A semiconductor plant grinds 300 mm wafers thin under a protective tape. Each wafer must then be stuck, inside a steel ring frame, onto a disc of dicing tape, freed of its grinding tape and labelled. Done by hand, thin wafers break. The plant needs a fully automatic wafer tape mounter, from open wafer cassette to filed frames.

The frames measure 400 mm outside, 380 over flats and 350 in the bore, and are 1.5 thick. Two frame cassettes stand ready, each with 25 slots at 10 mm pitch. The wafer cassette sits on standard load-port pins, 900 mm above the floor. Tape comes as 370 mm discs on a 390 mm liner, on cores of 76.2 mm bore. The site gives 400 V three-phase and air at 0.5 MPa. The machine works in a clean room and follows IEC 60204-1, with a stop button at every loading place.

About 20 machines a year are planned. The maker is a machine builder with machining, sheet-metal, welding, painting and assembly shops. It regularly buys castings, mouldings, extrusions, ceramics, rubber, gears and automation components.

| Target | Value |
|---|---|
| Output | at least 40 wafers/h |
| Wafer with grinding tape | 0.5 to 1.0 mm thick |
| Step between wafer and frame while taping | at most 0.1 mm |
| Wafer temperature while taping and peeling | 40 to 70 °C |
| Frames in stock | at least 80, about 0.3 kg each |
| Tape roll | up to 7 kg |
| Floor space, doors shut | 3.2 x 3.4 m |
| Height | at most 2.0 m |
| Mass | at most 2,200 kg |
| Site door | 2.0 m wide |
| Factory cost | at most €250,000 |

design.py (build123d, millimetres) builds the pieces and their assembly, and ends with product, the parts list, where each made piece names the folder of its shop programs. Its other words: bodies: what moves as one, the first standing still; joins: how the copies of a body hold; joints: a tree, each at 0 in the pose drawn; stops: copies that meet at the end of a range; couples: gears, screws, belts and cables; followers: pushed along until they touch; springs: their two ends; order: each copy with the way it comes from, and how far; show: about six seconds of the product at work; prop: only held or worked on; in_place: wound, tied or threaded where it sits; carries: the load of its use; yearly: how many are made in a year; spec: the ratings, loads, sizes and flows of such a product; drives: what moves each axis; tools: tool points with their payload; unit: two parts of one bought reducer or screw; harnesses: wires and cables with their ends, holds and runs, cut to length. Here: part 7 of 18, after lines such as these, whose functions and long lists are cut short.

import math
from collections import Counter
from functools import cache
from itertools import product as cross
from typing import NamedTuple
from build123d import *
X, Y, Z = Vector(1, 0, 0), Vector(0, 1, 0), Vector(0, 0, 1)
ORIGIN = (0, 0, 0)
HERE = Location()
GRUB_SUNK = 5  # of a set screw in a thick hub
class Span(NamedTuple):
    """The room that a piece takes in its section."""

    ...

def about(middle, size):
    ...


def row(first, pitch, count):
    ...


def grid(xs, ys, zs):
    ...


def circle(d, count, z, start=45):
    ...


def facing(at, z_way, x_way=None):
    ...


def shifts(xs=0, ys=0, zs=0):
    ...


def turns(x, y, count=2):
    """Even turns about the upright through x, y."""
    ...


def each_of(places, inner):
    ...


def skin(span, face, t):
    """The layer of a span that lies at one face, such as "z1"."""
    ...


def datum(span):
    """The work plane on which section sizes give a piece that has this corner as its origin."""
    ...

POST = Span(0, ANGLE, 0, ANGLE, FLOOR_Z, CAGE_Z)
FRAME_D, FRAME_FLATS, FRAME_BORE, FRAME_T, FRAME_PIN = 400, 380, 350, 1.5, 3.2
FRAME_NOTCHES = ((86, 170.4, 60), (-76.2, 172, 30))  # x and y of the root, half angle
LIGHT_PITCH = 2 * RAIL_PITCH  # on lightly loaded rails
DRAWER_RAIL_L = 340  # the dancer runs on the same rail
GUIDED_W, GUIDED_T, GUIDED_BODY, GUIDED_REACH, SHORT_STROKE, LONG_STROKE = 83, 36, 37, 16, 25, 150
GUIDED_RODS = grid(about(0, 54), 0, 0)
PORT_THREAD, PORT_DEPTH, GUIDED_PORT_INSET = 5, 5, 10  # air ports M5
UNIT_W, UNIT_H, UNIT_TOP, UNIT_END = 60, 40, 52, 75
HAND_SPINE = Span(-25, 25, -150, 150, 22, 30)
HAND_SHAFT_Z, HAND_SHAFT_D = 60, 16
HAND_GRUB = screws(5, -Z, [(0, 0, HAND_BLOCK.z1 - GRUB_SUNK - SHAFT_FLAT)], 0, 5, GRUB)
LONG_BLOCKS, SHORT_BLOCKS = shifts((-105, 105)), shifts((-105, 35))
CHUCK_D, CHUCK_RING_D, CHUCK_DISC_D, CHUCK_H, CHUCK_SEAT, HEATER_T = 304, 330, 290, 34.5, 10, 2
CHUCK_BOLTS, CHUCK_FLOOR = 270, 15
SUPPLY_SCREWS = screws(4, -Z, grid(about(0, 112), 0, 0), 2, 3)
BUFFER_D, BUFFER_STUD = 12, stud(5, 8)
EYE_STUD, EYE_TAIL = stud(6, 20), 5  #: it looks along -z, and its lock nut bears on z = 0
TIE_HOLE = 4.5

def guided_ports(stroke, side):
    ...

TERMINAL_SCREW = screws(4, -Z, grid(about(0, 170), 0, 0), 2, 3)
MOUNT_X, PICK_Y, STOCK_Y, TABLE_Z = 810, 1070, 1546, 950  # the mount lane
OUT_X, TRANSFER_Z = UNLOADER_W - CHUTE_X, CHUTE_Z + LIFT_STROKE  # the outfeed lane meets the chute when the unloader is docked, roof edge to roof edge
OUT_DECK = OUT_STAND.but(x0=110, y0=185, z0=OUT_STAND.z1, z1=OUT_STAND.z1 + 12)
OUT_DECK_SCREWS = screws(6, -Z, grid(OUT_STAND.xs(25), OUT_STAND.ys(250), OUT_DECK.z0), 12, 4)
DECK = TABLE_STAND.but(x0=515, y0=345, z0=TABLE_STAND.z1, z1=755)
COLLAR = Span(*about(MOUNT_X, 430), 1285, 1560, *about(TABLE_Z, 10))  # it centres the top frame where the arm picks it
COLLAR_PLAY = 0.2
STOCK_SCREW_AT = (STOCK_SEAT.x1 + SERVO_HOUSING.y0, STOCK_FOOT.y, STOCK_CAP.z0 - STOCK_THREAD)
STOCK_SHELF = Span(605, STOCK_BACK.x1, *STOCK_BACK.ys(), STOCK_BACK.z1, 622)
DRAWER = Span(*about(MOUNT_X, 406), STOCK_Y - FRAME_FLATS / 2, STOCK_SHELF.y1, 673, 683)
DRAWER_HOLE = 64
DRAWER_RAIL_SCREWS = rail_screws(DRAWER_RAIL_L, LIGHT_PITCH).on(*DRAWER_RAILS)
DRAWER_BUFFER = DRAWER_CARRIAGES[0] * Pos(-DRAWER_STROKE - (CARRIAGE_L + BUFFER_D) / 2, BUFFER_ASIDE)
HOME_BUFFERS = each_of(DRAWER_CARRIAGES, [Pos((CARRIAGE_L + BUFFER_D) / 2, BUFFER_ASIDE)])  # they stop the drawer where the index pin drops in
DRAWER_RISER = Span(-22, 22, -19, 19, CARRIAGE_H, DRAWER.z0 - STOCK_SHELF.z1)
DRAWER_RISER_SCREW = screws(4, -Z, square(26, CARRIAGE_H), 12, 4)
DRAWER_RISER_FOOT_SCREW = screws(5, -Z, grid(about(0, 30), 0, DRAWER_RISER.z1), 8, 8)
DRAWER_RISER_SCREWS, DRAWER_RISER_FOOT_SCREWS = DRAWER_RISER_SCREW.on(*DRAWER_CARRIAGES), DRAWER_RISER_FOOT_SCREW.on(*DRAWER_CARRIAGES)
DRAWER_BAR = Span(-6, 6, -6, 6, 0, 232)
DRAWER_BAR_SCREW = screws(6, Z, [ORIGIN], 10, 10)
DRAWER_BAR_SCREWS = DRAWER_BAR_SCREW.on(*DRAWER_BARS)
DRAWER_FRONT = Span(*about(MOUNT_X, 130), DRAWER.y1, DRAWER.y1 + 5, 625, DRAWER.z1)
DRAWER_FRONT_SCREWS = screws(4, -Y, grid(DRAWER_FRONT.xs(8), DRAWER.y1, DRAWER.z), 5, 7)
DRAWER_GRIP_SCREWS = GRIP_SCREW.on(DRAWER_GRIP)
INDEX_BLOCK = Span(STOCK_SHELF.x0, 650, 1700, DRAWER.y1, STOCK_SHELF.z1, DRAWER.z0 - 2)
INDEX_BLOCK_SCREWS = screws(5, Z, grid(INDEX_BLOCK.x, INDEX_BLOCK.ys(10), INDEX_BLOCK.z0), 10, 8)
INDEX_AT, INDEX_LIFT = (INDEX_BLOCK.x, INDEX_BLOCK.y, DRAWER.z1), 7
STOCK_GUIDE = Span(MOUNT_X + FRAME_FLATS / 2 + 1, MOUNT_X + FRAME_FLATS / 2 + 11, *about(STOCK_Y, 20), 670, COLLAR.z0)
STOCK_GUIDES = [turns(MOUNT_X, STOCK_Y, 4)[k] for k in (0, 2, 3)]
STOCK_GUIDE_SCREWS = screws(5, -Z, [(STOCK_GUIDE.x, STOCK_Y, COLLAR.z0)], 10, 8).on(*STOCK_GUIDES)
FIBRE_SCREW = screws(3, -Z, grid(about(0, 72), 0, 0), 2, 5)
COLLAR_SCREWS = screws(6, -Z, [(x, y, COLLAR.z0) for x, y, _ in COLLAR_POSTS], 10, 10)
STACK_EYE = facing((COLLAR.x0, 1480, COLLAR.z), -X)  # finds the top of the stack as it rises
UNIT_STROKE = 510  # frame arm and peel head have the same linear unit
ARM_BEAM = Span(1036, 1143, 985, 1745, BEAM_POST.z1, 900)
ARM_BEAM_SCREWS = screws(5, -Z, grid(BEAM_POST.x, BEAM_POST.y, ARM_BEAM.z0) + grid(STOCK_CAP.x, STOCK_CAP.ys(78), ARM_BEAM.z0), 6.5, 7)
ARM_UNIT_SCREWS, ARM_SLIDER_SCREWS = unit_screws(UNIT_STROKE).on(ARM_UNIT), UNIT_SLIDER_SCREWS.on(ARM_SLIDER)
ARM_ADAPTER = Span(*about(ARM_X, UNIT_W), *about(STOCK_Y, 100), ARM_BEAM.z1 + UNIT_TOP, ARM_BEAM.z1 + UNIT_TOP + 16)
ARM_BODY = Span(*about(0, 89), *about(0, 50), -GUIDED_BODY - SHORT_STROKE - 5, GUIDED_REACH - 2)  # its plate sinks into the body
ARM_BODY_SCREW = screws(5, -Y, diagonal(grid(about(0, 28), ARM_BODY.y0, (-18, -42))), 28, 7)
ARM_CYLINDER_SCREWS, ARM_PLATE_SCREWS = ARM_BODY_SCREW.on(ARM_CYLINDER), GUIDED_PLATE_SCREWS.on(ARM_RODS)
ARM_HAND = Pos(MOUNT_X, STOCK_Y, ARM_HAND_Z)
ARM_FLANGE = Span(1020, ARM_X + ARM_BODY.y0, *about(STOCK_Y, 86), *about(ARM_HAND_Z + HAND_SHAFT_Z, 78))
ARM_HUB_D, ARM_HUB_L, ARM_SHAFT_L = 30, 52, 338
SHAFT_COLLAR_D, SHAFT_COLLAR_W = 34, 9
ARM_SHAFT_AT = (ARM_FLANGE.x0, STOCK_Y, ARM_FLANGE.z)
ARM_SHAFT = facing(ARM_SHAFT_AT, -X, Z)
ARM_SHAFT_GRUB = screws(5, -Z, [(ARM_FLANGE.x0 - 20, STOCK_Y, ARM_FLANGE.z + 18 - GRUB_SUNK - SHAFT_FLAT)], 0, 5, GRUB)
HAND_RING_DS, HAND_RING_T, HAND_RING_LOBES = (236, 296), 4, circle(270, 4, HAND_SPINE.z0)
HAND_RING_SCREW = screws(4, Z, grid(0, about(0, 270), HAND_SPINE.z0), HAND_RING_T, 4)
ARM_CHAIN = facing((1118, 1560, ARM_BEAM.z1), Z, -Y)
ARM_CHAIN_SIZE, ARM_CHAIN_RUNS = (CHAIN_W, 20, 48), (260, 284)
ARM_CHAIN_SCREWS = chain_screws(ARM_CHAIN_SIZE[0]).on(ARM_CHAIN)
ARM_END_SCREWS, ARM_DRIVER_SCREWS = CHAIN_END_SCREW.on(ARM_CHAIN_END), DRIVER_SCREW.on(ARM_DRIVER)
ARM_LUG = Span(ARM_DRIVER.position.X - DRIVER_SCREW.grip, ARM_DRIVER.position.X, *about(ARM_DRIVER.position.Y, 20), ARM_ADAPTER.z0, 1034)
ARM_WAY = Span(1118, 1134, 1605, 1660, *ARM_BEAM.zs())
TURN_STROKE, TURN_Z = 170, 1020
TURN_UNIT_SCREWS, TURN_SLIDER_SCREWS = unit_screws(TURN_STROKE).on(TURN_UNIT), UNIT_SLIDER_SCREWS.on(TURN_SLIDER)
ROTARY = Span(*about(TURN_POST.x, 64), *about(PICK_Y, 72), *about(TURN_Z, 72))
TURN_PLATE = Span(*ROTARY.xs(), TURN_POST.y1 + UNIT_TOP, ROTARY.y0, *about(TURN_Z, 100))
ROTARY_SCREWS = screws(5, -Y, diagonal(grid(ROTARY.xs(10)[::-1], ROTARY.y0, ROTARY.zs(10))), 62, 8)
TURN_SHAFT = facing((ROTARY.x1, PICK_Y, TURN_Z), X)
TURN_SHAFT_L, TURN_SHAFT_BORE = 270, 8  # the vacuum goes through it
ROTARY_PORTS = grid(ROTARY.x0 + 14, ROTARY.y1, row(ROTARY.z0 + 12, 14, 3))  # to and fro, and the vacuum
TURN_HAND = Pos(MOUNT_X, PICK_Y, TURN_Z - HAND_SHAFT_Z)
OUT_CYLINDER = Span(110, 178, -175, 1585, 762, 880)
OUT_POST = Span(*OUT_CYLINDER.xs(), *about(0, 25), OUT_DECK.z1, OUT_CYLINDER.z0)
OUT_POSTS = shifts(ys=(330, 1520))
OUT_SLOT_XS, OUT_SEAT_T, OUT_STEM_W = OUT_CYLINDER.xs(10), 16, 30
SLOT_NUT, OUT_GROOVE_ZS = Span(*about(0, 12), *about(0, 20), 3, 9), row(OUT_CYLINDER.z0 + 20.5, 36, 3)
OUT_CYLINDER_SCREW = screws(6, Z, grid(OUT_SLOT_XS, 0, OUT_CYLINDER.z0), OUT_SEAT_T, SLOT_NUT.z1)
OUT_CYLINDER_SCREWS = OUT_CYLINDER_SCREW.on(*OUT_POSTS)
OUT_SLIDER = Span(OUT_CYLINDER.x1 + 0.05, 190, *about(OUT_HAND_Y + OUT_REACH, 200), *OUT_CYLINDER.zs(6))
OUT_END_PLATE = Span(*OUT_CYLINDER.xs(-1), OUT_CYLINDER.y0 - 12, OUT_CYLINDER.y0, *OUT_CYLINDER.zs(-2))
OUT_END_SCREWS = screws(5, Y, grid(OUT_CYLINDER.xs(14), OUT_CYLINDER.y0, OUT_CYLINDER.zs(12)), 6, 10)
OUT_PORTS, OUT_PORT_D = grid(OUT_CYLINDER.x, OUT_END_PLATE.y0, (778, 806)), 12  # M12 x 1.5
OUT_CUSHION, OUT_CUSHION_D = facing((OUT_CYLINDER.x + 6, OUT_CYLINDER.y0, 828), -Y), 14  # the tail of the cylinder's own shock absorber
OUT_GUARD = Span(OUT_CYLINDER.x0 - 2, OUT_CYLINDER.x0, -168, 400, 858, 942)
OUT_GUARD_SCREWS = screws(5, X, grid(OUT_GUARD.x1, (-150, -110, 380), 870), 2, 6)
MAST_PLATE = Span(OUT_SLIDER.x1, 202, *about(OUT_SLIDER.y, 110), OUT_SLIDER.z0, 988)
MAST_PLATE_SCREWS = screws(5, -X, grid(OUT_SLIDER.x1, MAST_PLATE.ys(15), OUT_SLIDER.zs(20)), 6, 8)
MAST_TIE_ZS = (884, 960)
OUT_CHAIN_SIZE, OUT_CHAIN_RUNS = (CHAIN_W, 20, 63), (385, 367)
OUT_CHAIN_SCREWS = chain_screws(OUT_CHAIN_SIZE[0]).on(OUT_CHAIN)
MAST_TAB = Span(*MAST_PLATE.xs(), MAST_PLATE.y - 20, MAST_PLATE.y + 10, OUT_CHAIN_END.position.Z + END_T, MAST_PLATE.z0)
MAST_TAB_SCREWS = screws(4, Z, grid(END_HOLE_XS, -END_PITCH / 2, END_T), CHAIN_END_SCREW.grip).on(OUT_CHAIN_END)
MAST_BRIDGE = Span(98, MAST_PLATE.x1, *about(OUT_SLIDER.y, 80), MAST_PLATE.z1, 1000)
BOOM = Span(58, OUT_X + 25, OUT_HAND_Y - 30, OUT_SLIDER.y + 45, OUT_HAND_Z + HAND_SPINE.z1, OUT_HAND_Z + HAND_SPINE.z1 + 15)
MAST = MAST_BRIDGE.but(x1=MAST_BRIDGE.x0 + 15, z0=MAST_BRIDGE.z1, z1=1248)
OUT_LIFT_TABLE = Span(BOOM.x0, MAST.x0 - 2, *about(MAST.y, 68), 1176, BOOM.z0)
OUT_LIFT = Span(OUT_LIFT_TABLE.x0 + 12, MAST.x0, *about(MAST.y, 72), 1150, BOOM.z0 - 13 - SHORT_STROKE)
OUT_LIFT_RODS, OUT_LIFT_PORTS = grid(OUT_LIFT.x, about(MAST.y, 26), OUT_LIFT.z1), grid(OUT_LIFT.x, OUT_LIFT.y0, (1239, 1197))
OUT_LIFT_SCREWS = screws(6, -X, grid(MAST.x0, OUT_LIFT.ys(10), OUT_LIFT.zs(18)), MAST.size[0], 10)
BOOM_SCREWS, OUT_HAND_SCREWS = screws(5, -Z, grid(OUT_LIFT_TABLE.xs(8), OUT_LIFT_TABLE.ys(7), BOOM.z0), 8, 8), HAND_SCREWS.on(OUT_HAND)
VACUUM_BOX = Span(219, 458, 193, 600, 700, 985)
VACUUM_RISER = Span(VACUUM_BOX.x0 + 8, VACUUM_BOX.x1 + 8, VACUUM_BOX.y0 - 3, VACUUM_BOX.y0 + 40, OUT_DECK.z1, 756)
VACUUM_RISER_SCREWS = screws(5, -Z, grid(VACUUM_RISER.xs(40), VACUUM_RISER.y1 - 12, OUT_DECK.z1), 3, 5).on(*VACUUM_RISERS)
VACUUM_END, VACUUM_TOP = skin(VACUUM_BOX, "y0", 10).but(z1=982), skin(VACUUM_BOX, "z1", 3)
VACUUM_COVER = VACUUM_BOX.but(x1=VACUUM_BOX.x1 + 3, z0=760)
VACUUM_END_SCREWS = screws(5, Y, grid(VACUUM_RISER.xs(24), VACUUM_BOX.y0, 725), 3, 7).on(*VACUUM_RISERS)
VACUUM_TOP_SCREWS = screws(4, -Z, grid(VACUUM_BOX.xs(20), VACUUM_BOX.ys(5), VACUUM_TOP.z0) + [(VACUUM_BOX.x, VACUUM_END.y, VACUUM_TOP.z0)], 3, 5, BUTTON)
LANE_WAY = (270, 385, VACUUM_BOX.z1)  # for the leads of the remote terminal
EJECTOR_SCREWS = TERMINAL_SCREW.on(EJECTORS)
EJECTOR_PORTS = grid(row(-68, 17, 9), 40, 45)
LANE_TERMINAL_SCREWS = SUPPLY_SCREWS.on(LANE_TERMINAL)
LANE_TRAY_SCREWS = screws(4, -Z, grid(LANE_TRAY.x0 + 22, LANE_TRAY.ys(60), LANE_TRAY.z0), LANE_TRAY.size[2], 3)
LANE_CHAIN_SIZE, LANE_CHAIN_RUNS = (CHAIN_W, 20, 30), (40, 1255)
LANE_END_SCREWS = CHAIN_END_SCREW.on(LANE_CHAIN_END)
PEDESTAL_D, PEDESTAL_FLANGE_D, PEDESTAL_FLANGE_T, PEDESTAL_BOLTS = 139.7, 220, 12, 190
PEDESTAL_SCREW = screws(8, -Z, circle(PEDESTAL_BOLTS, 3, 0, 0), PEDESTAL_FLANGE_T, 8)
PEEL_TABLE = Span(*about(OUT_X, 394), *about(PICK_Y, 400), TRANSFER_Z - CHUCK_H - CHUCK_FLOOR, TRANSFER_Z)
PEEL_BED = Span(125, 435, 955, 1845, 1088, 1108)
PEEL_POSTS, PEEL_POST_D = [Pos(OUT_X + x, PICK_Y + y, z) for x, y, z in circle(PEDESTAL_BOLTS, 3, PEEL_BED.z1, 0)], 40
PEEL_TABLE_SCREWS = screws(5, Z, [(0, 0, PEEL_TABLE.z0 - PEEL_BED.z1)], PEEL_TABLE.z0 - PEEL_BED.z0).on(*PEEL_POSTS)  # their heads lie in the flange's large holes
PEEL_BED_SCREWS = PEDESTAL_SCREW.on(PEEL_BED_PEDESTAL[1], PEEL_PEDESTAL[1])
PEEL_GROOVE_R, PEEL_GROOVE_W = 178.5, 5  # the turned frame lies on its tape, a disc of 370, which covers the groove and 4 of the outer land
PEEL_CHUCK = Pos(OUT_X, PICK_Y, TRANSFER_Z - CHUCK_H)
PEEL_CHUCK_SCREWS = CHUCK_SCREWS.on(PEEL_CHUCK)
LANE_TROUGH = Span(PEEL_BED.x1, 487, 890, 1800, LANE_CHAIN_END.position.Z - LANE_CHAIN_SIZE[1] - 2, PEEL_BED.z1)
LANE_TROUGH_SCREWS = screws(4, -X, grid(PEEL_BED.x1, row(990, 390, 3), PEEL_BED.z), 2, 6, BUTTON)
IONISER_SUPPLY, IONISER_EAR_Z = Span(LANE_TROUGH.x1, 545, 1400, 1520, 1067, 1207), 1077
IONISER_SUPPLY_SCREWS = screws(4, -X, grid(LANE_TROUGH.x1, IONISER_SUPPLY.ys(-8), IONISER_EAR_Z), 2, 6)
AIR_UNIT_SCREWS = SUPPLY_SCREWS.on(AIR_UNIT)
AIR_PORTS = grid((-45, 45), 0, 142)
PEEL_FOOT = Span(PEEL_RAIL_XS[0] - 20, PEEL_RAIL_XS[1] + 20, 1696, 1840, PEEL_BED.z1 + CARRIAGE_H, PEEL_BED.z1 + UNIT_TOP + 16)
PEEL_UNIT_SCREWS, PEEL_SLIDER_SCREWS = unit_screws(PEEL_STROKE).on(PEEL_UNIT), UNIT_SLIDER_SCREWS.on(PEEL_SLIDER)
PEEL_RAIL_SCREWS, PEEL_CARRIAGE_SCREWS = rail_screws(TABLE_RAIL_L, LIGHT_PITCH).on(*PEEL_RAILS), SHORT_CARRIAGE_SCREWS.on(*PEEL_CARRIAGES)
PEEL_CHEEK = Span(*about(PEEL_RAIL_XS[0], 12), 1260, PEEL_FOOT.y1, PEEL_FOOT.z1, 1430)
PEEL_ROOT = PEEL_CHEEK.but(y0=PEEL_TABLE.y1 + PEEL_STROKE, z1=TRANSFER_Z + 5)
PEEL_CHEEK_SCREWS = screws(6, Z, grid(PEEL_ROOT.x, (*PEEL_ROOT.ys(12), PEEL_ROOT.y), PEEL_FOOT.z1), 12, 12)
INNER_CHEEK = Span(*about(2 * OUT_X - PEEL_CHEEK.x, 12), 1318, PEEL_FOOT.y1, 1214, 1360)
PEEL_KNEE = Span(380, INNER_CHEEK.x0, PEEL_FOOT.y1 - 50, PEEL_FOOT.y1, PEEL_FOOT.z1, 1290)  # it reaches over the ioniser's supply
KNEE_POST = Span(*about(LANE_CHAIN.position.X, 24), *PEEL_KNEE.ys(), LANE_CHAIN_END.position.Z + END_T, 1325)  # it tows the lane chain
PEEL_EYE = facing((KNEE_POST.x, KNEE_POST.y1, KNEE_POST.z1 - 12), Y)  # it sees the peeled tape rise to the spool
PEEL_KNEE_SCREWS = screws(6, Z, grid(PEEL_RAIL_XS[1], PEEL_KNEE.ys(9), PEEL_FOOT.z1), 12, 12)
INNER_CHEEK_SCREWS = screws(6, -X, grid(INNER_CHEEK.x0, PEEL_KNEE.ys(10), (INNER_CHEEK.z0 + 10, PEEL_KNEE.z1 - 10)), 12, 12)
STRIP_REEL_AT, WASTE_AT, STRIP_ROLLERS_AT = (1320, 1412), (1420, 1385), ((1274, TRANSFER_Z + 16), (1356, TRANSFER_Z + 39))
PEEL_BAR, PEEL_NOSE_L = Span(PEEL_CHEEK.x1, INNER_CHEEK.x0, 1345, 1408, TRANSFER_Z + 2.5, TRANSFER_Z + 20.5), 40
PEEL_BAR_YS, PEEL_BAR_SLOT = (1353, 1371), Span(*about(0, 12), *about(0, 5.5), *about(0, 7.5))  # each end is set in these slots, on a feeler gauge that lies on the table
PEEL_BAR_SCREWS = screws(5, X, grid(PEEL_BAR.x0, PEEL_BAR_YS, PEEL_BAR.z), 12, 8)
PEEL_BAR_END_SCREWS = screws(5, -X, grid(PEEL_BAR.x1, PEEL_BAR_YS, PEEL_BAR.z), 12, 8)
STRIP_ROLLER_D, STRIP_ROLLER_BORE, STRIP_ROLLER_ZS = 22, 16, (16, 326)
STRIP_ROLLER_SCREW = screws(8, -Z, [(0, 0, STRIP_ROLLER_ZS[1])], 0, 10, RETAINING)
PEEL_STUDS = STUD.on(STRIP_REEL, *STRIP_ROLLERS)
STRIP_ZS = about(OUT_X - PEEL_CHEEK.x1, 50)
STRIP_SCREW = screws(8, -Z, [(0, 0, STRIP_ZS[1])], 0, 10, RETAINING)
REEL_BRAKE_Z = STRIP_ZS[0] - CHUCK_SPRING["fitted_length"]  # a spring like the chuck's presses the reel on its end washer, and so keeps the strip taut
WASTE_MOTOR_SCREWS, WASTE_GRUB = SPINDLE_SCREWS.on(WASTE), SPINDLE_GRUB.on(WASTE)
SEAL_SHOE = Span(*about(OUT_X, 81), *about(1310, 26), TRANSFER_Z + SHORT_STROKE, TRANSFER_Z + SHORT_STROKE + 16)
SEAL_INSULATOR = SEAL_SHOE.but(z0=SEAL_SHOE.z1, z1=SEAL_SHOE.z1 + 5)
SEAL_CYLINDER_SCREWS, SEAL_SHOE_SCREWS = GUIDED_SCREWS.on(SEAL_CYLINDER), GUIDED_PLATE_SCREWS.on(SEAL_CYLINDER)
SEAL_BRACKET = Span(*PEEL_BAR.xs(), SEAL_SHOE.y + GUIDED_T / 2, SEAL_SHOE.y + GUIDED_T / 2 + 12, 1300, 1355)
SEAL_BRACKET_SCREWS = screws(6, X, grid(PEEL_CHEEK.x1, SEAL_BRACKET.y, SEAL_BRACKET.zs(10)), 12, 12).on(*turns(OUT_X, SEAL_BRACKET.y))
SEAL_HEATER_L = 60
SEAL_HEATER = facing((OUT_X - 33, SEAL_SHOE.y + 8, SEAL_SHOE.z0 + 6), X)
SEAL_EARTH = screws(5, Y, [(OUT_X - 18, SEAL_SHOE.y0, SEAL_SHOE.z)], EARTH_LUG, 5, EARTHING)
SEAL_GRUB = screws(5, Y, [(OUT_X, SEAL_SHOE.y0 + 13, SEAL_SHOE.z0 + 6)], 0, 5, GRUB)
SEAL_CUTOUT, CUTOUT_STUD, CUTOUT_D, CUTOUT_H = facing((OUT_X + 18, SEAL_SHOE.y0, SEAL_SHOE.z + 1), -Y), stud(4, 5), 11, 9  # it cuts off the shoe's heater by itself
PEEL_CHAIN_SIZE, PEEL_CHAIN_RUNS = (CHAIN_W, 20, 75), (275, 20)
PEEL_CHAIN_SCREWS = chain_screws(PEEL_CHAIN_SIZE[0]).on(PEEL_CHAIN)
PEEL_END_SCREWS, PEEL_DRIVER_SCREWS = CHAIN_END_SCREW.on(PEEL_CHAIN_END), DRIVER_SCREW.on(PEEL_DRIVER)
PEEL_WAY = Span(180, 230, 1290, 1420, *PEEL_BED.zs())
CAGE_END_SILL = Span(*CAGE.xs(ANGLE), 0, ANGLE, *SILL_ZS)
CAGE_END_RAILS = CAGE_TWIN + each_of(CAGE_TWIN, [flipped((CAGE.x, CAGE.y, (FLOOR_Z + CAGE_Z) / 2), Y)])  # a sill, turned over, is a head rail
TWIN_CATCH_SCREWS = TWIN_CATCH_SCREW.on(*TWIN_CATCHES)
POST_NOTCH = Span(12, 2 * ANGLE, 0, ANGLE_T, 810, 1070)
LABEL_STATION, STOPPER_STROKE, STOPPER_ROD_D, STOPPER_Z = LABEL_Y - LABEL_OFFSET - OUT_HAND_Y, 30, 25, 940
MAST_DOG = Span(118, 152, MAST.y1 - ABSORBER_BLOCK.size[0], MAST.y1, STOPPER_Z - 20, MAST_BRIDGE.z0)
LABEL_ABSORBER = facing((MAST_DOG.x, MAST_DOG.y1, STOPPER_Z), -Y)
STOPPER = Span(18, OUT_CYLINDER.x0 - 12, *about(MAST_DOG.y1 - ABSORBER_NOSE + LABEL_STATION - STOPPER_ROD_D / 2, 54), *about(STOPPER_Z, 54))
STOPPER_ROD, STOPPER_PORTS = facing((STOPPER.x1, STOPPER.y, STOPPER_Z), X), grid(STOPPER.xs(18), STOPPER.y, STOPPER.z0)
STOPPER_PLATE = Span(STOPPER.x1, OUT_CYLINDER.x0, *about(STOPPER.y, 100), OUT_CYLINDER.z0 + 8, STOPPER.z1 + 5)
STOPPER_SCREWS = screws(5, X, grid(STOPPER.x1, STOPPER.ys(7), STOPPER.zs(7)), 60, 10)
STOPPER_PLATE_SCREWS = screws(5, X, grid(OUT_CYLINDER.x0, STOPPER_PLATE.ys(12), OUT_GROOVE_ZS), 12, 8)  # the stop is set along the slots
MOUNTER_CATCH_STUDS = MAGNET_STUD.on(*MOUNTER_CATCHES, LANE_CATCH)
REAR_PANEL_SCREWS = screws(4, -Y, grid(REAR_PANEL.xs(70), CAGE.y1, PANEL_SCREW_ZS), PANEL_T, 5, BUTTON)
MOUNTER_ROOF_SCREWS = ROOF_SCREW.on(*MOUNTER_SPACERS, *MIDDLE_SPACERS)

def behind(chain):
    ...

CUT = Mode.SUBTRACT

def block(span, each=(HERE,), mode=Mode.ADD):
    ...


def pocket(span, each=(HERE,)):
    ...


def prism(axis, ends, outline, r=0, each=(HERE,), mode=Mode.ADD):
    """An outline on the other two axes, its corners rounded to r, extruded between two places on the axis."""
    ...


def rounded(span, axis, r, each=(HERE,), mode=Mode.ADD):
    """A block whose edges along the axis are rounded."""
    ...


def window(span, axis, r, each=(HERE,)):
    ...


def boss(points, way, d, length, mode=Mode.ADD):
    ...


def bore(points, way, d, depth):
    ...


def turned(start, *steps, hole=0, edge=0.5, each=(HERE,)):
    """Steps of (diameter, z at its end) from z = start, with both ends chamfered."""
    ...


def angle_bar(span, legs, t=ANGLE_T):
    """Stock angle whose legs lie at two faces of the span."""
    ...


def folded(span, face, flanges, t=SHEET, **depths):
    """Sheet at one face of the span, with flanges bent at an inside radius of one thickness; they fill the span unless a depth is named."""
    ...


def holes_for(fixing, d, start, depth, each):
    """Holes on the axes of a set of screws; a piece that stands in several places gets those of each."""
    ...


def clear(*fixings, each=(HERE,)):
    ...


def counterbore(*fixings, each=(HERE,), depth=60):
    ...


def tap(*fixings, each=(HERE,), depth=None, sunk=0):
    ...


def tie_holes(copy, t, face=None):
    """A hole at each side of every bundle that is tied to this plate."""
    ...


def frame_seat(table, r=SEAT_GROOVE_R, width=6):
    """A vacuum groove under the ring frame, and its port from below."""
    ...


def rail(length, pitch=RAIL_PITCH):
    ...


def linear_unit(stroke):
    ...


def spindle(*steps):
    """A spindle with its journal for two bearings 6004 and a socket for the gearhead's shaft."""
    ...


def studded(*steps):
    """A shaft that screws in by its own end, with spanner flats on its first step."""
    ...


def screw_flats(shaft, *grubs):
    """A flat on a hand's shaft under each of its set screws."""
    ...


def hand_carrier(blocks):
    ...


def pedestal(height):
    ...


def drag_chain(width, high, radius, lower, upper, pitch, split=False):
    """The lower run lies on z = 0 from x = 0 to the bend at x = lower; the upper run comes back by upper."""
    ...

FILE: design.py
@cache
def make_stock_shelf():
    with BuildPart(datum(STOCK_SHELF)) as part:
        block(STOCK_SHELF)
        window(Span(STOCK_GUIDE.x0 - 2, STOCK_GUIDE.x1 + 5, *STOCK_GUIDE.ys(-6), *STOCK_SHELF.zs()), "z", 3, STOCK_GUIDES[:2])
        clear(INDEX_BLOCK_SCREWS)
        counterbore(DRAWER_RISER_FOOT_SCREWS)
    return part.part


@cache
def make_fibre_amplifier():
    with BuildPart() as part:
        block(Span(-40, 40, -18, 18, 0, 2))
        rounded(Span(-31, 31, -5, 5, 1, 32), "y", 3, shifts(ys=row(-11, 11, 3)))
        boss(grid((12, 21), row(-11, 11, 3), 32), Z, 5, 1)  # keys
        pocket(Span(-22, 6, -3, 3, 31, 32), shifts(ys=row(-11, 11, 3)))  # displays
        clear(FIBRE_SCREW)
    return part.part


@cache
def make_index_block():
    with BuildPart(datum(INDEX_BLOCK)) as part:
        b = INDEX_BLOCK
        prism("x", b.xs(), [(b.y0, b.z0), (b.y1, b.z0), (b.y1, b.z1 - INDEX_LIFT), (b.y + 5, b.z1), (b.y0, b.z1)])  # the ramp lifts the pin as the drawer goes home
        bore(INDEX_AT, -Z, 6.1, 20)
        tap(INDEX_BLOCK_SCREWS)
    return part.part


@cache
def make_drawer_riser():
    with BuildPart() as part:
        block(DRAWER_RISER)
        counterbore(DRAWER_RISER_SCREW)
        tap(DRAWER_RISER_FOOT_SCREW)
    return part.part


@cache
def make_drawer_plate():
    with BuildPart(datum(DRAWER)) as part:
        rounded(DRAWER.but(y0=COLLAR.y1 + 4), "z", 4)
        boss((MOUNT_X, STOCK_Y, DRAWER.z0), Z, FRAME_FLATS - 2, 10)
        bore((MOUNT_X, STOCK_Y, DRAWER.z0), Z, DRAWER_HOLE, 10)
        window(Span(MOUNT_X + 140, MOUNT_X + 176, *about(STOCK_Y, 44), *DRAWER.zs()), "z", 5, STOCK_GUIDES)  # for the guides of 200 mm frames
        window(Span(MOUNT_X + 20, MOUNT_X + 168, *about(STOCK_Y, 36), DRAWER.z1 - 3, DRAWER.z1), "z", 5, turns(MOUNT_X, STOCK_Y, 4))
        window(Span(*about(MOUNT_X, 12), STOCK_Y + 85, STOCK_Y + 140, *DRAWER.zs()), "z", 3)
        window(Span(90, 165, -8, 8, *DRAWER.zs()), "z", 3, [Pos(MOUNT_X, STOCK_Y) * Rot(0, 0, 63)])
        bore(INDEX_AT, -Z, 12, 10)
        clear(DRAWER_BAR_SCREWS)
        tap(DRAWER_RAIL_SCREWS, depth=10)
        tap(DRAWER_FRONT_SCREWS)
        tap(BUFFER_STUD.on(DRAWER_BUFFER, *HOME_BUFFERS), depth=10)
    return part.part


@cache
def make_drawer_rail():
    with BuildPart() as part:
        rail(DRAWER_RAIL_L, LIGHT_PITCH)
    return part.part


@cache
def make_drawer_bar():
    with BuildPart() as part:
        block(DRAWER_BAR)
        tap(DRAWER_BAR_SCREW)
    return part.part


@cache
def make_drawer_front():
    with BuildPart(datum(DRAWER_FRONT)) as part:
        rounded(DRAWER_FRONT, "y", 2)
        clear(DRAWER_FRONT_SCREWS, DRAWER_GRIP_SCREWS)
    return part.part


@cache
def make_index_plunger():
    with BuildPart() as part:
        turned(-10, (12, 0), (16, 22), hole=6.1)
    return part.part


@cache
def make_index_knob():
    with BuildPart() as part:
        turned(-17, (6, 22), (18, 44), (32, 54), edge=1)
    return part.part


@cache
def make_stock_collar():
    with BuildPart(datum(COLLAR)) as part:
        rounded(COLLAR, "z", 4)
        window(Span(*about(MOUNT_X, FRAME_FLATS + 2 * COLLAR_PLAY), STOCK_Y - FRAME_FLATS / 2 - COLLAR_PLAY, COLLAR.y1 + 60, *COLLAR.zs()), "z", 50)
        clear(COLLAR_SCREWS, STOCK_GUIDE_SCREWS)
        tap(EYE_STUD.on(STACK_EYE), depth=30)
    return part.part


@cache
def make_stock_guide():
    with BuildPart(datum(STOCK_GUIDE)) as part:
        g, throat = STOCK_GUIDE, MOUNT_X + FRAME_FLATS / 2 + COLLAR_PLAY
        prism("y", g.ys(), [(g.x0, g.z0), (g.x1, g.z0), (g.x1, g.z1), (throat, g.z1), (throat, g.z1 - 10), (g.x0, g.z1 - 50)])
        tap(STOCK_GUIDE_SCREWS)
    return part.part


@cache
def make_ring_frame():
    with BuildPart() as part:
        turned(0, (FRAME_D, FRAME_T), hole=FRAME_BORE, edge=0)
        pocket(Span(FRAME_FLATS / 2, FRAME_D, *about(0, FRAME_D), 0, FRAME_T), turns(0, 0, 4))
        for x, y, half in FRAME_NOTCHES:
            spread = 20 * math.tan(math.radians(half))
            prism("z", (0, FRAME_T), [(x, y), (x + spread, y + 20), (x - spread, y + 20)], mode=CUT)
    return part.part


# ---------------------------------------------------------------- Pieces. Mounter: frame arm


@cache
def make_arm_beam():
    with BuildPart(datum(ARM_BEAM)) as part:
        b = ARM_BEAM
        prism("z", b.zs(), [(b.x0, b.y0), (DECK.x1, b.y0), (DECK.x1, 1050), (b.x1, 1050), (b.x1, b.y1), (b.x0, b.y1)], 3)
        window(Span(*about(0, 22), *about(0, 22), b.z0, b.z0 + 3), "z", 5, [Pos(*at[:2]) for at in (STOCK_SCREW_AT, behind(ARM_CHAIN))])  # room for the screw's end and a cable tie
        counterbore(ARM_BEAM_SCREWS)
        tap(ARM_UNIT_SCREWS, ARM_CHAIN_SCREWS, depth=12)
        window(ARM_WAY, "z", 6)
        tie_holes("Arm beam-1", b.size[2])
    return part.part


@cache
def make_arm_unit():
    with BuildPart() as part:
        linear_unit(UNIT_STROKE)
    return part.part


@cache
def make_arm_adapter():
    with BuildPart(datum(ARM_ADAPTER)) as part:
        block(ARM_ADAPTER.but(y1=ARM_LUG.y1))
        block(ARM_LUG)
        counterbore(ARM_SLIDER_SCREWS, ARM_PLATE_SCREWS)
        clear(ARM_DRIVER_SCREWS)
    return part.part


@cache
def make_arm_flange():
    with BuildPart(datum(ARM_FLANGE)) as part:
        rounded(ARM_FLANGE, "x", 3)
        boss(ARM_SHAFT_AT, -X, ARM_HUB_D, ARM_HUB_L)
        bore(ARM_SHAFT_AT, -X, HAND_SHAFT_D, ARM_HUB_L)
        tap(ARM_CYLINDER_SCREWS, ARM_SHAFT_GRUB, sunk=GRUB_SUNK)
    return part.part


@cache
def make_arm_cylinder():
    with BuildPart() as part:
        b, length = ARM_BODY, GUIDED_BODY + SHORT_STROKE
        rounded(b, "z", 2)
        window(Span(*about(0, GUIDED_W), *about(0, 32), 0, b.z1), "z", 2)
        bore(GUIDED_RODS, -Z, 12.1, -b.z0)
        bore(ORIGIN, -Z, 10.1, length - 4)
        bore([(x, y, b.z0) for x, y, _ in (*GUIDED_RODS, ORIGIN)], Z, 20, 2)  # bushes and end cap
        pocket(Span(-2, 2, b.y1 - 4, b.y1, *b.zs()), shifts((-5, 5)))  # switch grooves
        counterbore(ARM_BODY_SCREW)
        bore(guided_ports(SHORT_STROKE, -1), X, PORT_THREAD, PORT_DEPTH)
        bore(guided_ports(SHORT_STROKE, -1), -X, 12, 5)
    return part.part


@cache
def make_arm_shaft():
    with BuildPart() as part:
        turned(0, (HAND_SHAFT_D, ARM_SHAFT_L))
        screw_flats(ARM_SHAFT, ARM_SHAFT_GRUB, HAND_GRUB.on(*each_of([ARM_HAND], LONG_BLOCKS)))
    return part.part


@cache
def make_shaft_collar():
    with BuildPart() as part:
        turned(0, (SHAFT_COLLAR_D, SHAFT_COLLAR_W), hole=HAND_SHAFT_D)
        pocket(Span(-SHAFT_COLLAR_D, 0, *about(0, 1.5), 0, SHAFT_COLLAR_W))  # its own screw draws the slit shut
    return part.part


@cache
def make_frame_hand_carrier():
    with BuildPart() as part:
        hand_carrier(LONG_BLOCKS)
    return part.part


@cache
def make_hand_ring():
    with BuildPart() as part:
        top = (0, 0, HAND_SPINE.z0)
        boss(top, -Z, HAND_RING_DS[1], HAND_RING_T)
        boss(HAND_RING_LOBES, -Z, 60, HAND_RING_T)
        bore(top, -Z, HAND_RING_DS[0], HAND_RING_T)
        bore(HAND_RING_LOBES, -Z, 8, HAND_RING_T)  # for the cups when 200 mm frames are run
        clear(HAND_RING_SCREW)
    return part.part


@cache
def make_arm_chain():
    with BuildPart() as part:
        drag_chain(*ARM_CHAIN_SIZE, *ARM_CHAIN_RUNS, 20)
    return part.part


# ---------------------------------------------------------------- Pieces. Mounter: turnover arm


@cache
def make_turnover_unit():
    with BuildPart() as part:
        linear_unit(TURN_STROKE)
    return part.part


@cache
def make_turnover_plate():
    with BuildPart(datum(TURN_PLATE)) as part:
        block(TURN_PLATE)
        clear(TURN_SLIDER_SCREWS)
        tap(ROTARY_SCREWS)
    return part.part


@cache
def make_rotary_actuator():
    with BuildPart(datum(ROTARY)) as part:
        rounded(ROTARY, "x", 4)
        bore(tuple(TURN_SHAFT.position), -X, 30.1, 40)
        counterbore(ROTARY_SCREWS)
        bore(ROTARY_PORTS, -Y, PORT_THREAD, PORT_DEPTH)
    return part.part


@cache
def make_rotary_hub():
    with BuildPart() as part:
        turned(-40, (30, 0.5), (44, 30))
        bore((0, 0, 2), Z, HAND_SHAFT_D, 28)
        bore((0, 0, 2), -Z, TURN_SHAFT_BORE, 42)
    return part.part


@cache
def make_turnover_hand_carrier():
    with BuildPart() as part:
        hand_carrier(SHORT_BLOCKS)
    return part.part


@cache
def make_turnover_shaft():
    with BuildPart() as part:
        turned(2, (HAND_SHAFT_D, TURN_SHAFT_L), hole=TURN_SHAFT_BORE)
        screw_flats(TURN_SHAFT, HAND_GRUB.on(*each_of([TURN_HAND], SHORT_BLOCKS)))
    return part.part


# ---------------------------------------------------------------- Pieces. Mounter: outfeed lane and peel table


@cache
def make_outfeed_deck():
    with BuildPart(datum(OUT_DECK)) as part:
        block(OUT_DECK)
        bore(grid(OUT_X, (690, 1280), OUT_DECK.z0), Z, 50, 12)  # for slings and cables
        clear(OUT_DECK_SCREWS)
        tap(VACUUM_RISER_SCREWS, AIR_UNIT_SCREWS, depth=12)
        tap(OUT_CHAIN_SCREWS, depth=12)
        tie_holes("Outfeed deck-1", 12)
    return part.part


@cache
def make_outfeed_post():
    with BuildPart(datum(OUT_POST)) as part:
        p, (left, right), neck = OUT_POST, about(OUT_POST.x, OUT_STEM_W), OUT_POST.z1 - OUT_SEAT_T
        prism("y", p.ys(), [(left, p.z0), (right, p.z0), (right, neck), (p.x1, neck), (p.x1, p.z1), (p.x0, p.z1), (p.x0, neck), (left, neck)])
        clear(OUT_CYLINDER_SCREW)
    return part.part


@cache
def make_peel_table_post():
    with BuildPart() as part:
        turned(0, (PEEL_POST_D, PEEL_TABLE.z0 - PEEL_BED.z1), hole=9)
    return part.part


@cache
def make_peel_bed_pedestal():
    with BuildPart() as part:
        pedestal(PEEL_BED.z0 - OUT_DECK.z1)
    return part.part


@cache
def make_pedestal_flange():
    with BuildPart() as part:
        turned(0, (PEDESTAL_FLANGE_D, PEDESTAL_FLANGE_T), hole=100, edge=0)
        clear(PEDESTAL_SCREW)
        bore(circle(PEDESTAL_BOLTS, 3, 0, 60), Z, 12, PEDESTAL_FLANGE_T)
    return part.part


@cache
def make_air_service_unit():
    with BuildPart() as part:
        block(Span(-64, 64, -25, 25, 0, 2))
        block(Span(-45, 45, 22, 25, 0, 165))
        rounded(Span(-45, 45, -22, 22, 120, 165), "x", 4)
        turned(25, (38, 165), (32, 215), edge=4, each=[Pos(20, 0)])
        turned(0, (40, 22), each=[facing((20, -22, 142), -Y)])
        bore(AIR_PORTS[0], X, 6, 90)
        clear(SUPPLY_SCREWS)
    return part.part


@cache
def make_vacuum_box_end():
    with BuildPart(datum(VACUUM_END)) as part:
        rounded(VACUUM_END, "y", 4)
        window(Span(*VACUUM_BOX.xs(57), *VACUUM_END.ys(), 805, 922), "y", 5)
        tap(VACUUM_END_SCREWS, depth=10)
        tap(VACUUM_TOP_SCREWS)
        bore(grid(325, VACUUM_END.y0, (940, 960)) + grid(VACUUM_END.x1 - 8, VACUUM_END.y0, (836, 856)), Y, 4, VACUUM_END.size[1])  # spare M4
    return part.part


@cache
def make_ejector_bank():
    with BuildPart() as part:
        block(Span(-90, 90, -20, 20, 0, 2))
        block(Span(-8, 8, -35, 20, 2, 62), [Pos(x, 0) for x, _, _ in EJECTOR_PORTS])
        boss(EJECTOR_PORTS, -Y, 12, 20)
        bore(EJECTOR_PORTS, -Y, 6, 14)
        clear(TERMINAL_SCREW)
    return part.part


@cache
def make_vacuum_box_riser():
    with BuildPart(datum(VACUUM_RISER)) as part:
        folded(VACUUM_RISER, "y0", "z0", 3)
        clear(VACUUM_RISER_SCREWS, VACUUM_END_SCREWS)
    return part.part


@cache
def make_vacuum_box_top():
    with BuildPart(datum(VACUUM_TOP)) as part:
        folded(VACUUM_COVER, "z1", "x1", 3)
        tap(EJECTOR_SCREWS)
        clear(VACUUM_TOP_SCREWS)
        tap(LANE_TERMINAL_SCREWS, LANE_TRAY_SCREWS)
        bore(LANE_WAY, -Z, 25, 3)
        tie_holes("Vacuum box top-1", 3)
    return part.part


@cache
def make_lane_chain():
    with BuildPart() as part:
        drag_chain(*LANE_CHAIN_SIZE, *LANE_CHAIN_RUNS, 20, split=True)
    return part.part


@cache
def make_lane_trough():
    with BuildPart(datum(LANE_TROUGH)) as part:
        t = LANE_TROUGH
        folded(t, "z0", "x0 x1", 2, x1=IONISER_EAR_Z + 7 - t.z0)  # its low side carries the ioniser's supply
        clear(LANE_TROUGH_SCREWS)
        tap(IONISER_SUPPLY_SCREWS)
    return part.part


@cache
def make_outfeed_chain():
    with BuildPart() as part:
        drag_chain(*OUT_CHAIN_SIZE, *OUT_CHAIN_RUNS, 30, split=True)
    return part.part


@cache
def make_peel_table():
    with BuildPart(datum(PEEL_TABLE)) as part:
        rounded(PEEL_TABLE, "z", 60)
        bore(tuple(PEEL_CHUCK.position), Z, CHUCK_RING_D + 0.2, CHUCK_H)
        bore(tuple(PEEL_CHUCK.position), -Z, 30, 15)
        clear(PEEL_CHUCK_SCREWS)
        tap(PEEL_TABLE_SCREWS, depth=CHUCK_FLOOR)
        frame_seat(PEEL_TABLE, PEEL_GROOVE_R, PEEL_GROOVE_W)
    return part.part


@cache
def make_outfeed_cylinder():
    with BuildPart(datum(OUT_CYLINDER)) as part:
        c = OUT_CYLINDER
        rounded(c, "y", 2)
        pocket(Span(c.x0, c.x0 + 4, *c.ys(), *about(0, 5)), shifts(zs=OUT_GROOVE_ZS))
        pocket(Span(c.x1 - 10, c.x1, *c.ys(60), *about(c.z, 26)))
        slot, slots = SLOT_NUT.but(y0=c.y0 + 60, y1=c.y1, z1=SLOT_NUT.z1 + 1), shifts(OUT_SLOT_XS, 0, c.z0)
        pocket(slot, slots)
        pocket(slot.inset(x=2).but(z0=0), slots)
        block(SLOT_NUT.but(z0=0), each_of(OUT_POSTS, slots))  # slot nuts
        block(Span(c.x0, c.x0 + 4, *STOPPER_PLATE.ys(), *about(0, 5)), shifts(zs=OUT_GROOVE_ZS))  # nut bars for the label stop
        turned(0, (OUT_CUSHION_D, 48), (10, 58), each=[OUT_CUSHION])
        tap(OUT_END_SCREWS, OUT_GUARD_SCREWS, OUT_CYLINDER_SCREWS, STOPPER_PLATE_SCREWS)
    return part.part


@cache
def make_outfeed_slider():
    with BuildPart(datum(OUT_SLIDER)) as part:
        rounded(OUT_SLIDER, "x", 3)
        block(Span(OUT_CYLINDER.x1 - 9.95, OUT_SLIDER.x1, *OUT_SLIDER.ys(), *about(OUT_SLIDER.z, 25.9)))
        tap(MAST_PLATE_SCREWS)
    return part.part

@cache
def make_outfeed_end_plate():
    with BuildPart(datum(OUT_END_PLATE)) as part:
        rounded(OUT_END_PLATE, "y", 2)
        bore(OUT_PORTS, Y, OUT_PORT_D, 12)
        bore(tuple(OUT_CUSHION.position), -Y, OUT_CUSHION_D + 2, 12)
        counterbore(OUT_END_SCREWS)
        window(Span(*about(OUT_CYLINDER.x, 14), *OUT_END_PLATE.ys(), OUT_END_PLATE.z1 - 12, OUT_END_PLATE.z1 + 12), "y", 4)
    return part.part


@cache
def make_outfeed_guard():
    with BuildPart(datum(OUT_GUARD)) as part:
        rounded(OUT_GUARD, "x", 8)
        window(Span(*OUT_GUARD.xs(), -92, 360, OUT_GUARD.z0 - 10, OUT_CYLINDER.z1), "x", 3)
        clear(OUT_GUARD_SCREWS)
    return part.part


@cache
def make_throttle_elbow():
    with BuildPart() as part:
        turned(-8, (OUT_PORT_D, 0), (17, 24), (11, 40))
        boss((0, 0, 14), X, 14, 28)
        bore((0, 0, 14), X, 8, 28)
        bore((0, 0, -8), Z, 5, 24)
    return part.part


@cache
def make_mast_plate():
    with BuildPart(datum(MAST_PLATE)) as part:
        p, tab = MAST_PLATE, MAST_TAB
        prism("x", p.xs(), [(p.y0, p.z0), (tab.y0, p.z0), (tab.y0, tab.z0), (tab.y1, tab.z0), (tab.y1, p.z0), (p.y1, p.z0), (p.y1, p.z1), (p.y0, p.z1)])
        bore(grid(p.x0, p.y0 + 6, MAST_TIE_ZS), X, TIE_HOLE, p.size[0])
        tap(MAST_TAB_SCREWS)
        counterbore(MAST_PLATE_SCREWS)
    return part.part


@cache
def make_mast():
    with BuildPart(datum(MAST)) as part:
        bridge, dog = MAST_BRIDGE, MAST_DOG
        blank = bridge.but(z0=dog.z0, z1=MAST.z1)
        around = blank.inset(x=-20, z=-20)
        block(blank)
        window(around.but(x0=MAST.x1, z0=bridge.z1), "y", 11)
        window(around.but(x0=dog.x1, z1=bridge.z0), "y", 11)
        window(around.but(x1=dog.x0, z1=bridge.z0), "y", 11)
        pocket(around.but(y1=dog.y0, z1=bridge.z0))
        bore(tuple(LABEL_ABSORBER.position), -Y, 20, dog.size[1])  # M20 x 1.5
        clear(OUT_LIFT_SCREWS)
        tie_holes("Mast-1", MAST.size[0])
    return part.part


@cache
def make_lift_slide():
    with BuildPart(datum(OUT_LIFT)) as part:
        s = OUT_LIFT
        rounded(s, "z", 2)
        block(Span(s.x0 - 6, s.x0, *about(s.y, 24), *s.zs()))  # guide rail
        bore(OUT_LIFT_RODS, -Z, 10.1, 80)
        bore(OUT_LIFT_PORTS, Y, PORT_THREAD, PORT_DEPTH)
        tap(OUT_LIFT_SCREWS)
    return part.part


@cache
def make_lift_slide_table():
    with BuildPart(datum(OUT_LIFT_TABLE)) as part:
        t, head = OUT_LIFT_TABLE, skin(OUT_LIFT_TABLE, "z1", 12)
        block(t.but(x1=OUT_LIFT.x0 - 0.05))
        pocket(Span(OUT_LIFT.x0 - 6.05, OUT_LIFT.x0, *about(t.y, 24.06), t.z0, head.z0))
        block(head)
        boss([(x, y, head.z0) for x, y, _ in OUT_LIFT_RODS], -Z, 10, 75)
        tap(BOOM_SCREWS)
    return part.part


@cache
def make_stopper_plate():
    with BuildPart(datum(STOPPER_PLATE)) as part:
        block(STOPPER_PLATE)
        bore(tuple(STOPPER_ROD.position), X, STOPPER_ROD_D + 2, STOPPER_PLATE.size[0])
        tap(STOPPER_SCREWS)
        clear(STOPPER_PLATE_SCREWS)
    return part.part


@cache
def make_stopper_cylinder():
    with BuildPart(datum(STOPPER)) as part:
        rounded(STOPPER, "x", 4)
        bore(tuple(STOPPER_ROD.position), -X, STOPPER_ROD_D + 0.06, 72)
        bore(STOPPER_PORTS, Z, PORT_THREAD, PORT_DEPTH)
        counterbore(STOPPER_SCREWS)
    return part.part


@cache
def make_stopper_rod():
    with BuildPart() as part:
        turned(-70, (STOPPER_ROD_D, STOPPER_PLATE.size[0] + 2), edge=1)
    return part.part


@cache
def make_outfeed_boom():
    with BuildPart(datum(BOOM)) as part:
        b = BOOM
        prism("z", b.zs(), [(b.x0, b.y0), (b.x1, b.y0), (b.x1, b.y0 + 60), (b.x0 + 110, b.y0 + 60), (b.x0 + 56, b.y0 + 130), (b.x0 + 56, b.y1), (b.x0, b.y1)], 6)
        counterbore(BOOM_SCREWS, OUT_HAND_SCREWS)
    return part.part


# ---------------------------------------------------------------- Pieces. Mounter: peel head


@cache
def make_peel_bed():
    with BuildPart(datum(PEEL_BED)) as part:
        rounded(PEEL_BED, "z", 5)
        bore((OUT_X, PICK_Y, PEEL_BED.z0), Z, 44, PEEL_BED.size[2])  # for the chuck's leads
        window(PEEL_WAY, "z", 15)
        clear(PEEL_TABLE_SCREWS)
        tap(PEEL_BED_SCREWS, PEEL_UNIT_SCREWS, PEEL_RAIL_SCREWS, PEEL_CHAIN_SCREWS, LANE_TROUGH_SCREWS)
        tie_holes("Peel bed-1", PEEL_BED.size[2])
    return part.part


@cache
def make_peel_chain():
    with BuildPart() as part:
        drag_chain(*PEEL_CHAIN_SIZE, *PEEL_CHAIN_RUNS, 20)
    return part.part


@cache
def make_ioniser_supply():
    with BuildPart(datum(IONISER_SUPPLY)) as part:
        s = IONISER_SUPPLY
        strip = Span(s.x1 - 40, s.x1 - 25, s.y1 - 5, s.y1, s.z0 + 12, s.z)
        rounded(s, "y", 10)
        block(Span(s.x0, s.x0 + 2, *s.ys(-15), *about(IONISER_EAR_Z - 10, 40)))
        boss((s.x1, s.y, s.z), X, 84, 2)
        boss(grid(s.x1, about(s.y, 50), about(s.z, 50)), X, 7, 4)  # screw heads
        pocket(strip)  # terminals
        bore(grid(strip.x, strip.y0, row(strip.z0 + 5, 8, 7)), -Y, 4, 3)
        boss((strip.x, s.y1, s.z + 14), Y, 14, 8)  # fuse holder
        clear(IONISER_SUPPLY_SCREWS)
    return part.part


@cache
def make_peel_cheek():
    with BuildPart(datum(PEEL_CHEEK)) as part:
        c, root = PEEL_CHEEK, PEEL_ROOT
        prism("x", c.xs(), [(c.y1, c.z0), (c.y1, 1300), (1480, c.z1), (1285, c.z1), (c.y0, 1270), (c.y0, root.z1), (root.y0, root.z1), (root.y0, c.z0)], 4)
        bore((c.x0, *WASTE_AT), X, 32, 12)
        window(PEEL_BAR_SLOT, "x", 2.7, shifts(c.x, PEEL_BAR_YS, PEEL_BAR.z))
        clear(SEAL_BRACKET_SCREWS)
        counterbore(PEEL_DRIVER_SCREWS)
        tap(PEEL_STUDS, PEEL_CHEEK_SCREWS, WASTE_MOTOR_SCREWS)
        tie_holes("Peel cheek-1", 12)
    return part.part


@cache
def make_inner_peel_cheek():
    with BuildPart(datum(INNER_CHEEK)) as part:
        c, knee, neck = INNER_CHEEK, PEEL_KNEE, PEEL_ROOT.z1
        prism("x", c.xs(), [(c.y1, c.z0), (c.y1, 1320), (c.y0 + 60, c.z1), (c.y0, c.z1), (c.y0, neck), (knee.y0, neck), (knee.y0, c.z0)], 4)
        window(PEEL_BAR_SLOT, "x", 2.7, shifts(c.x, PEEL_BAR_YS, PEEL_BAR.z))
        clear(SEAL_BRACKET_SCREWS, INNER_CHEEK_SCREWS)
    return part.part


@cache
def make_peel_knee():
    with BuildPart(datum(PEEL_KNEE)) as part:
        k, post, heel, soffit = PEEL_KNEE, KNEE_POST, PEEL_FOOT.x1, INNER_CHEEK.z0
        block(k)
        block(post.but(z1=k.z1))
        block(Span(post.x0 - 11, post.x1 + 11, *k.ys(), k.z1, post.z1))
        window(Span(heel, post.x0, *k.ys(), post.z0 - 20, soffit), "y", 11)
        window(Span(post.x1, k.x1 + 20, *k.ys(), post.z0 - 20, soffit), "y", 11)
        window(Span(post.x1, post.x1 + 40, *k.ys(), k.z1, post.z1 + 20), "y", 11, turns(post.x, k.y))
        tap(PEEL_KNEE_SCREWS, INNER_CHEEK_SCREWS, LANE_END_SCREWS, EYE_STUD.on(PEEL_EYE))
        bore((post.x, k.y0, PEEL_EYE.position.Z), Y, 11, k.size[1] - 15)
        holes_for(PEEL_CARRIAGE_SCREWS, 10, -160, 160, [HERE])  # the key goes down these
    return part.part


@cache
def make_peel_foot():
    with BuildPart(datum(PEEL_FOOT)) as part:
        block(PEEL_FOOT)
        pocket(PEEL_FOOT.inset(x=40).but(z1=PEEL_BED.z1 + UNIT_TOP))
        counterbore(PEEL_SLIDER_SCREWS, PEEL_CARRIAGE_SCREWS, PEEL_CHEEK_SCREWS, PEEL_KNEE_SCREWS)
    return part.part


@cache
def make_peel_bar():
    with BuildPart(datum(PEEL_BAR)) as part:
        b = PEEL_BAR
        prism("x", b.xs(), [(b.y0 + 3, b.z0), (b.y1 - 0.5, b.z0), (b.y1, b.z0 + 0.8), (b.y1 - 0.5, b.z0 + 1.6), (b.y1 - PEEL_NOSE_L, b.z1), (b.y0, b.z1), (b.y0, b.z0 + 1)])
        tap(PEEL_BAR_SCREWS, PEEL_BAR_END_SCREWS)
    return part.part


@cache
def make_strip_roller_shaft():
    with BuildPart() as part:
        studded((STRIP_ROLLER_D, STRIP_ROLLER_ZS[0]), (STRIP_ROLLER_BORE - 0.4, STRIP_ROLLER_ZS[1]))
        tap(STRIP_ROLLER_SCREW)
    return part.part


@cache
def make_strip_roller():
    with BuildPart() as part:
        turned(STRIP_ROLLER_ZS[0], (STRIP_ROLLER_D, STRIP_ROLLER_ZS[1] - 1), hole=STRIP_ROLLER_BORE, edge=0)
    return part.part


@cache
def make_strip_reel_shaft():
    with BuildPart() as part:
        studded((20, REEL_BRAKE_Z), (12, STRIP_ZS[1]))
        tap(STRIP_SCREW)
    return part.part


@cache
def make_seal_bracket():
    with BuildPart(datum(SEAL_BRACKET)) as part:
        block(SEAL_BRACKET)
        tap(SEAL_BRACKET_SCREWS)
        tap(SEAL_CYLINDER_SCREWS, depth=12)
    return part.part


@cache
def make_strip_reel():
    with BuildPart() as part:
        turned(STRIP_ZS[0], (80, STRIP_ZS[1]), hole=12.1)
    return part.part


@cache
def make_seal_insulator():
    with BuildPart(datum(SEAL_INSULATOR)) as part:
        block(SEAL_INSULATOR)
        clear(SEAL_SHOE_SCREWS)
    return part.part


@cache
def make_seal_shoe():
    with BuildPart(datum(SEAL_SHOE)) as part:
        s = SEAL_SHOE
        block(skin(s, "z1", 5))
        block(s.inset(x=12.5))
        bore(tuple(SEAL_HEATER.position), X, 6, s.size[0])
        bore((OUT_X, s.y0, s.z0 + 6), Y, SEAL_GRUB.d, SEAL_HEATER.position.Y - s.y0)
        tap(SEAL_EARTH, CUTOUT_STUD.on(SEAL_CUTOUT))
        clear(SEAL_SHOE_SCREWS)
    return part.part


@cache
def make_seal_heater():
    with BuildPart() as part:
        turned(0, (6, SEAL_HEATER_L), edge=0.3)
    return part.part


@cache
def make_seal_cutout():
    with BuildPart() as part:
        turned(-CUTOUT_STUD.length, (CUTOUT_STUD.d, 0), (CUTOUT_D, CUTOUT_H))
    return part.part


@cache
def make_waste_spool():
    with BuildPart() as part:
        spindle((25, 14), (30, 340))
        window(Span(7, 20, *about(0, 4), *about(OUT_X - PEEL_CHEEK.x0, 64)), "x", 1.8)  # takes the end of the peel strip
    return part.part


# ---------------------------------------------------------------- Pieces. Mounter: cage and overhead transfer


@cache
def make_notched_post():
    with BuildPart() as part:
        angle_bar(POST, "x0 y0")
        window(POST_NOTCH, "y", 8)  # lets the hoses pass
    return part.part


@cache
def make_cage_end_sill():
    with BuildPart(datum(CAGE_END_SILL)) as part:
        angle_bar(CAGE_END_SILL, "y0 z0")
        tap(MOUNTER_CATCH_STUDS, REAR_PANEL_SCREWS, each=CAGE_END_RAILS[1::2])
        tap(MOUNTER_ROOF_SCREWS, TWIN_CATCH_SCREWS, each=CAGE_END_RAILS[2:3])
    return part.part
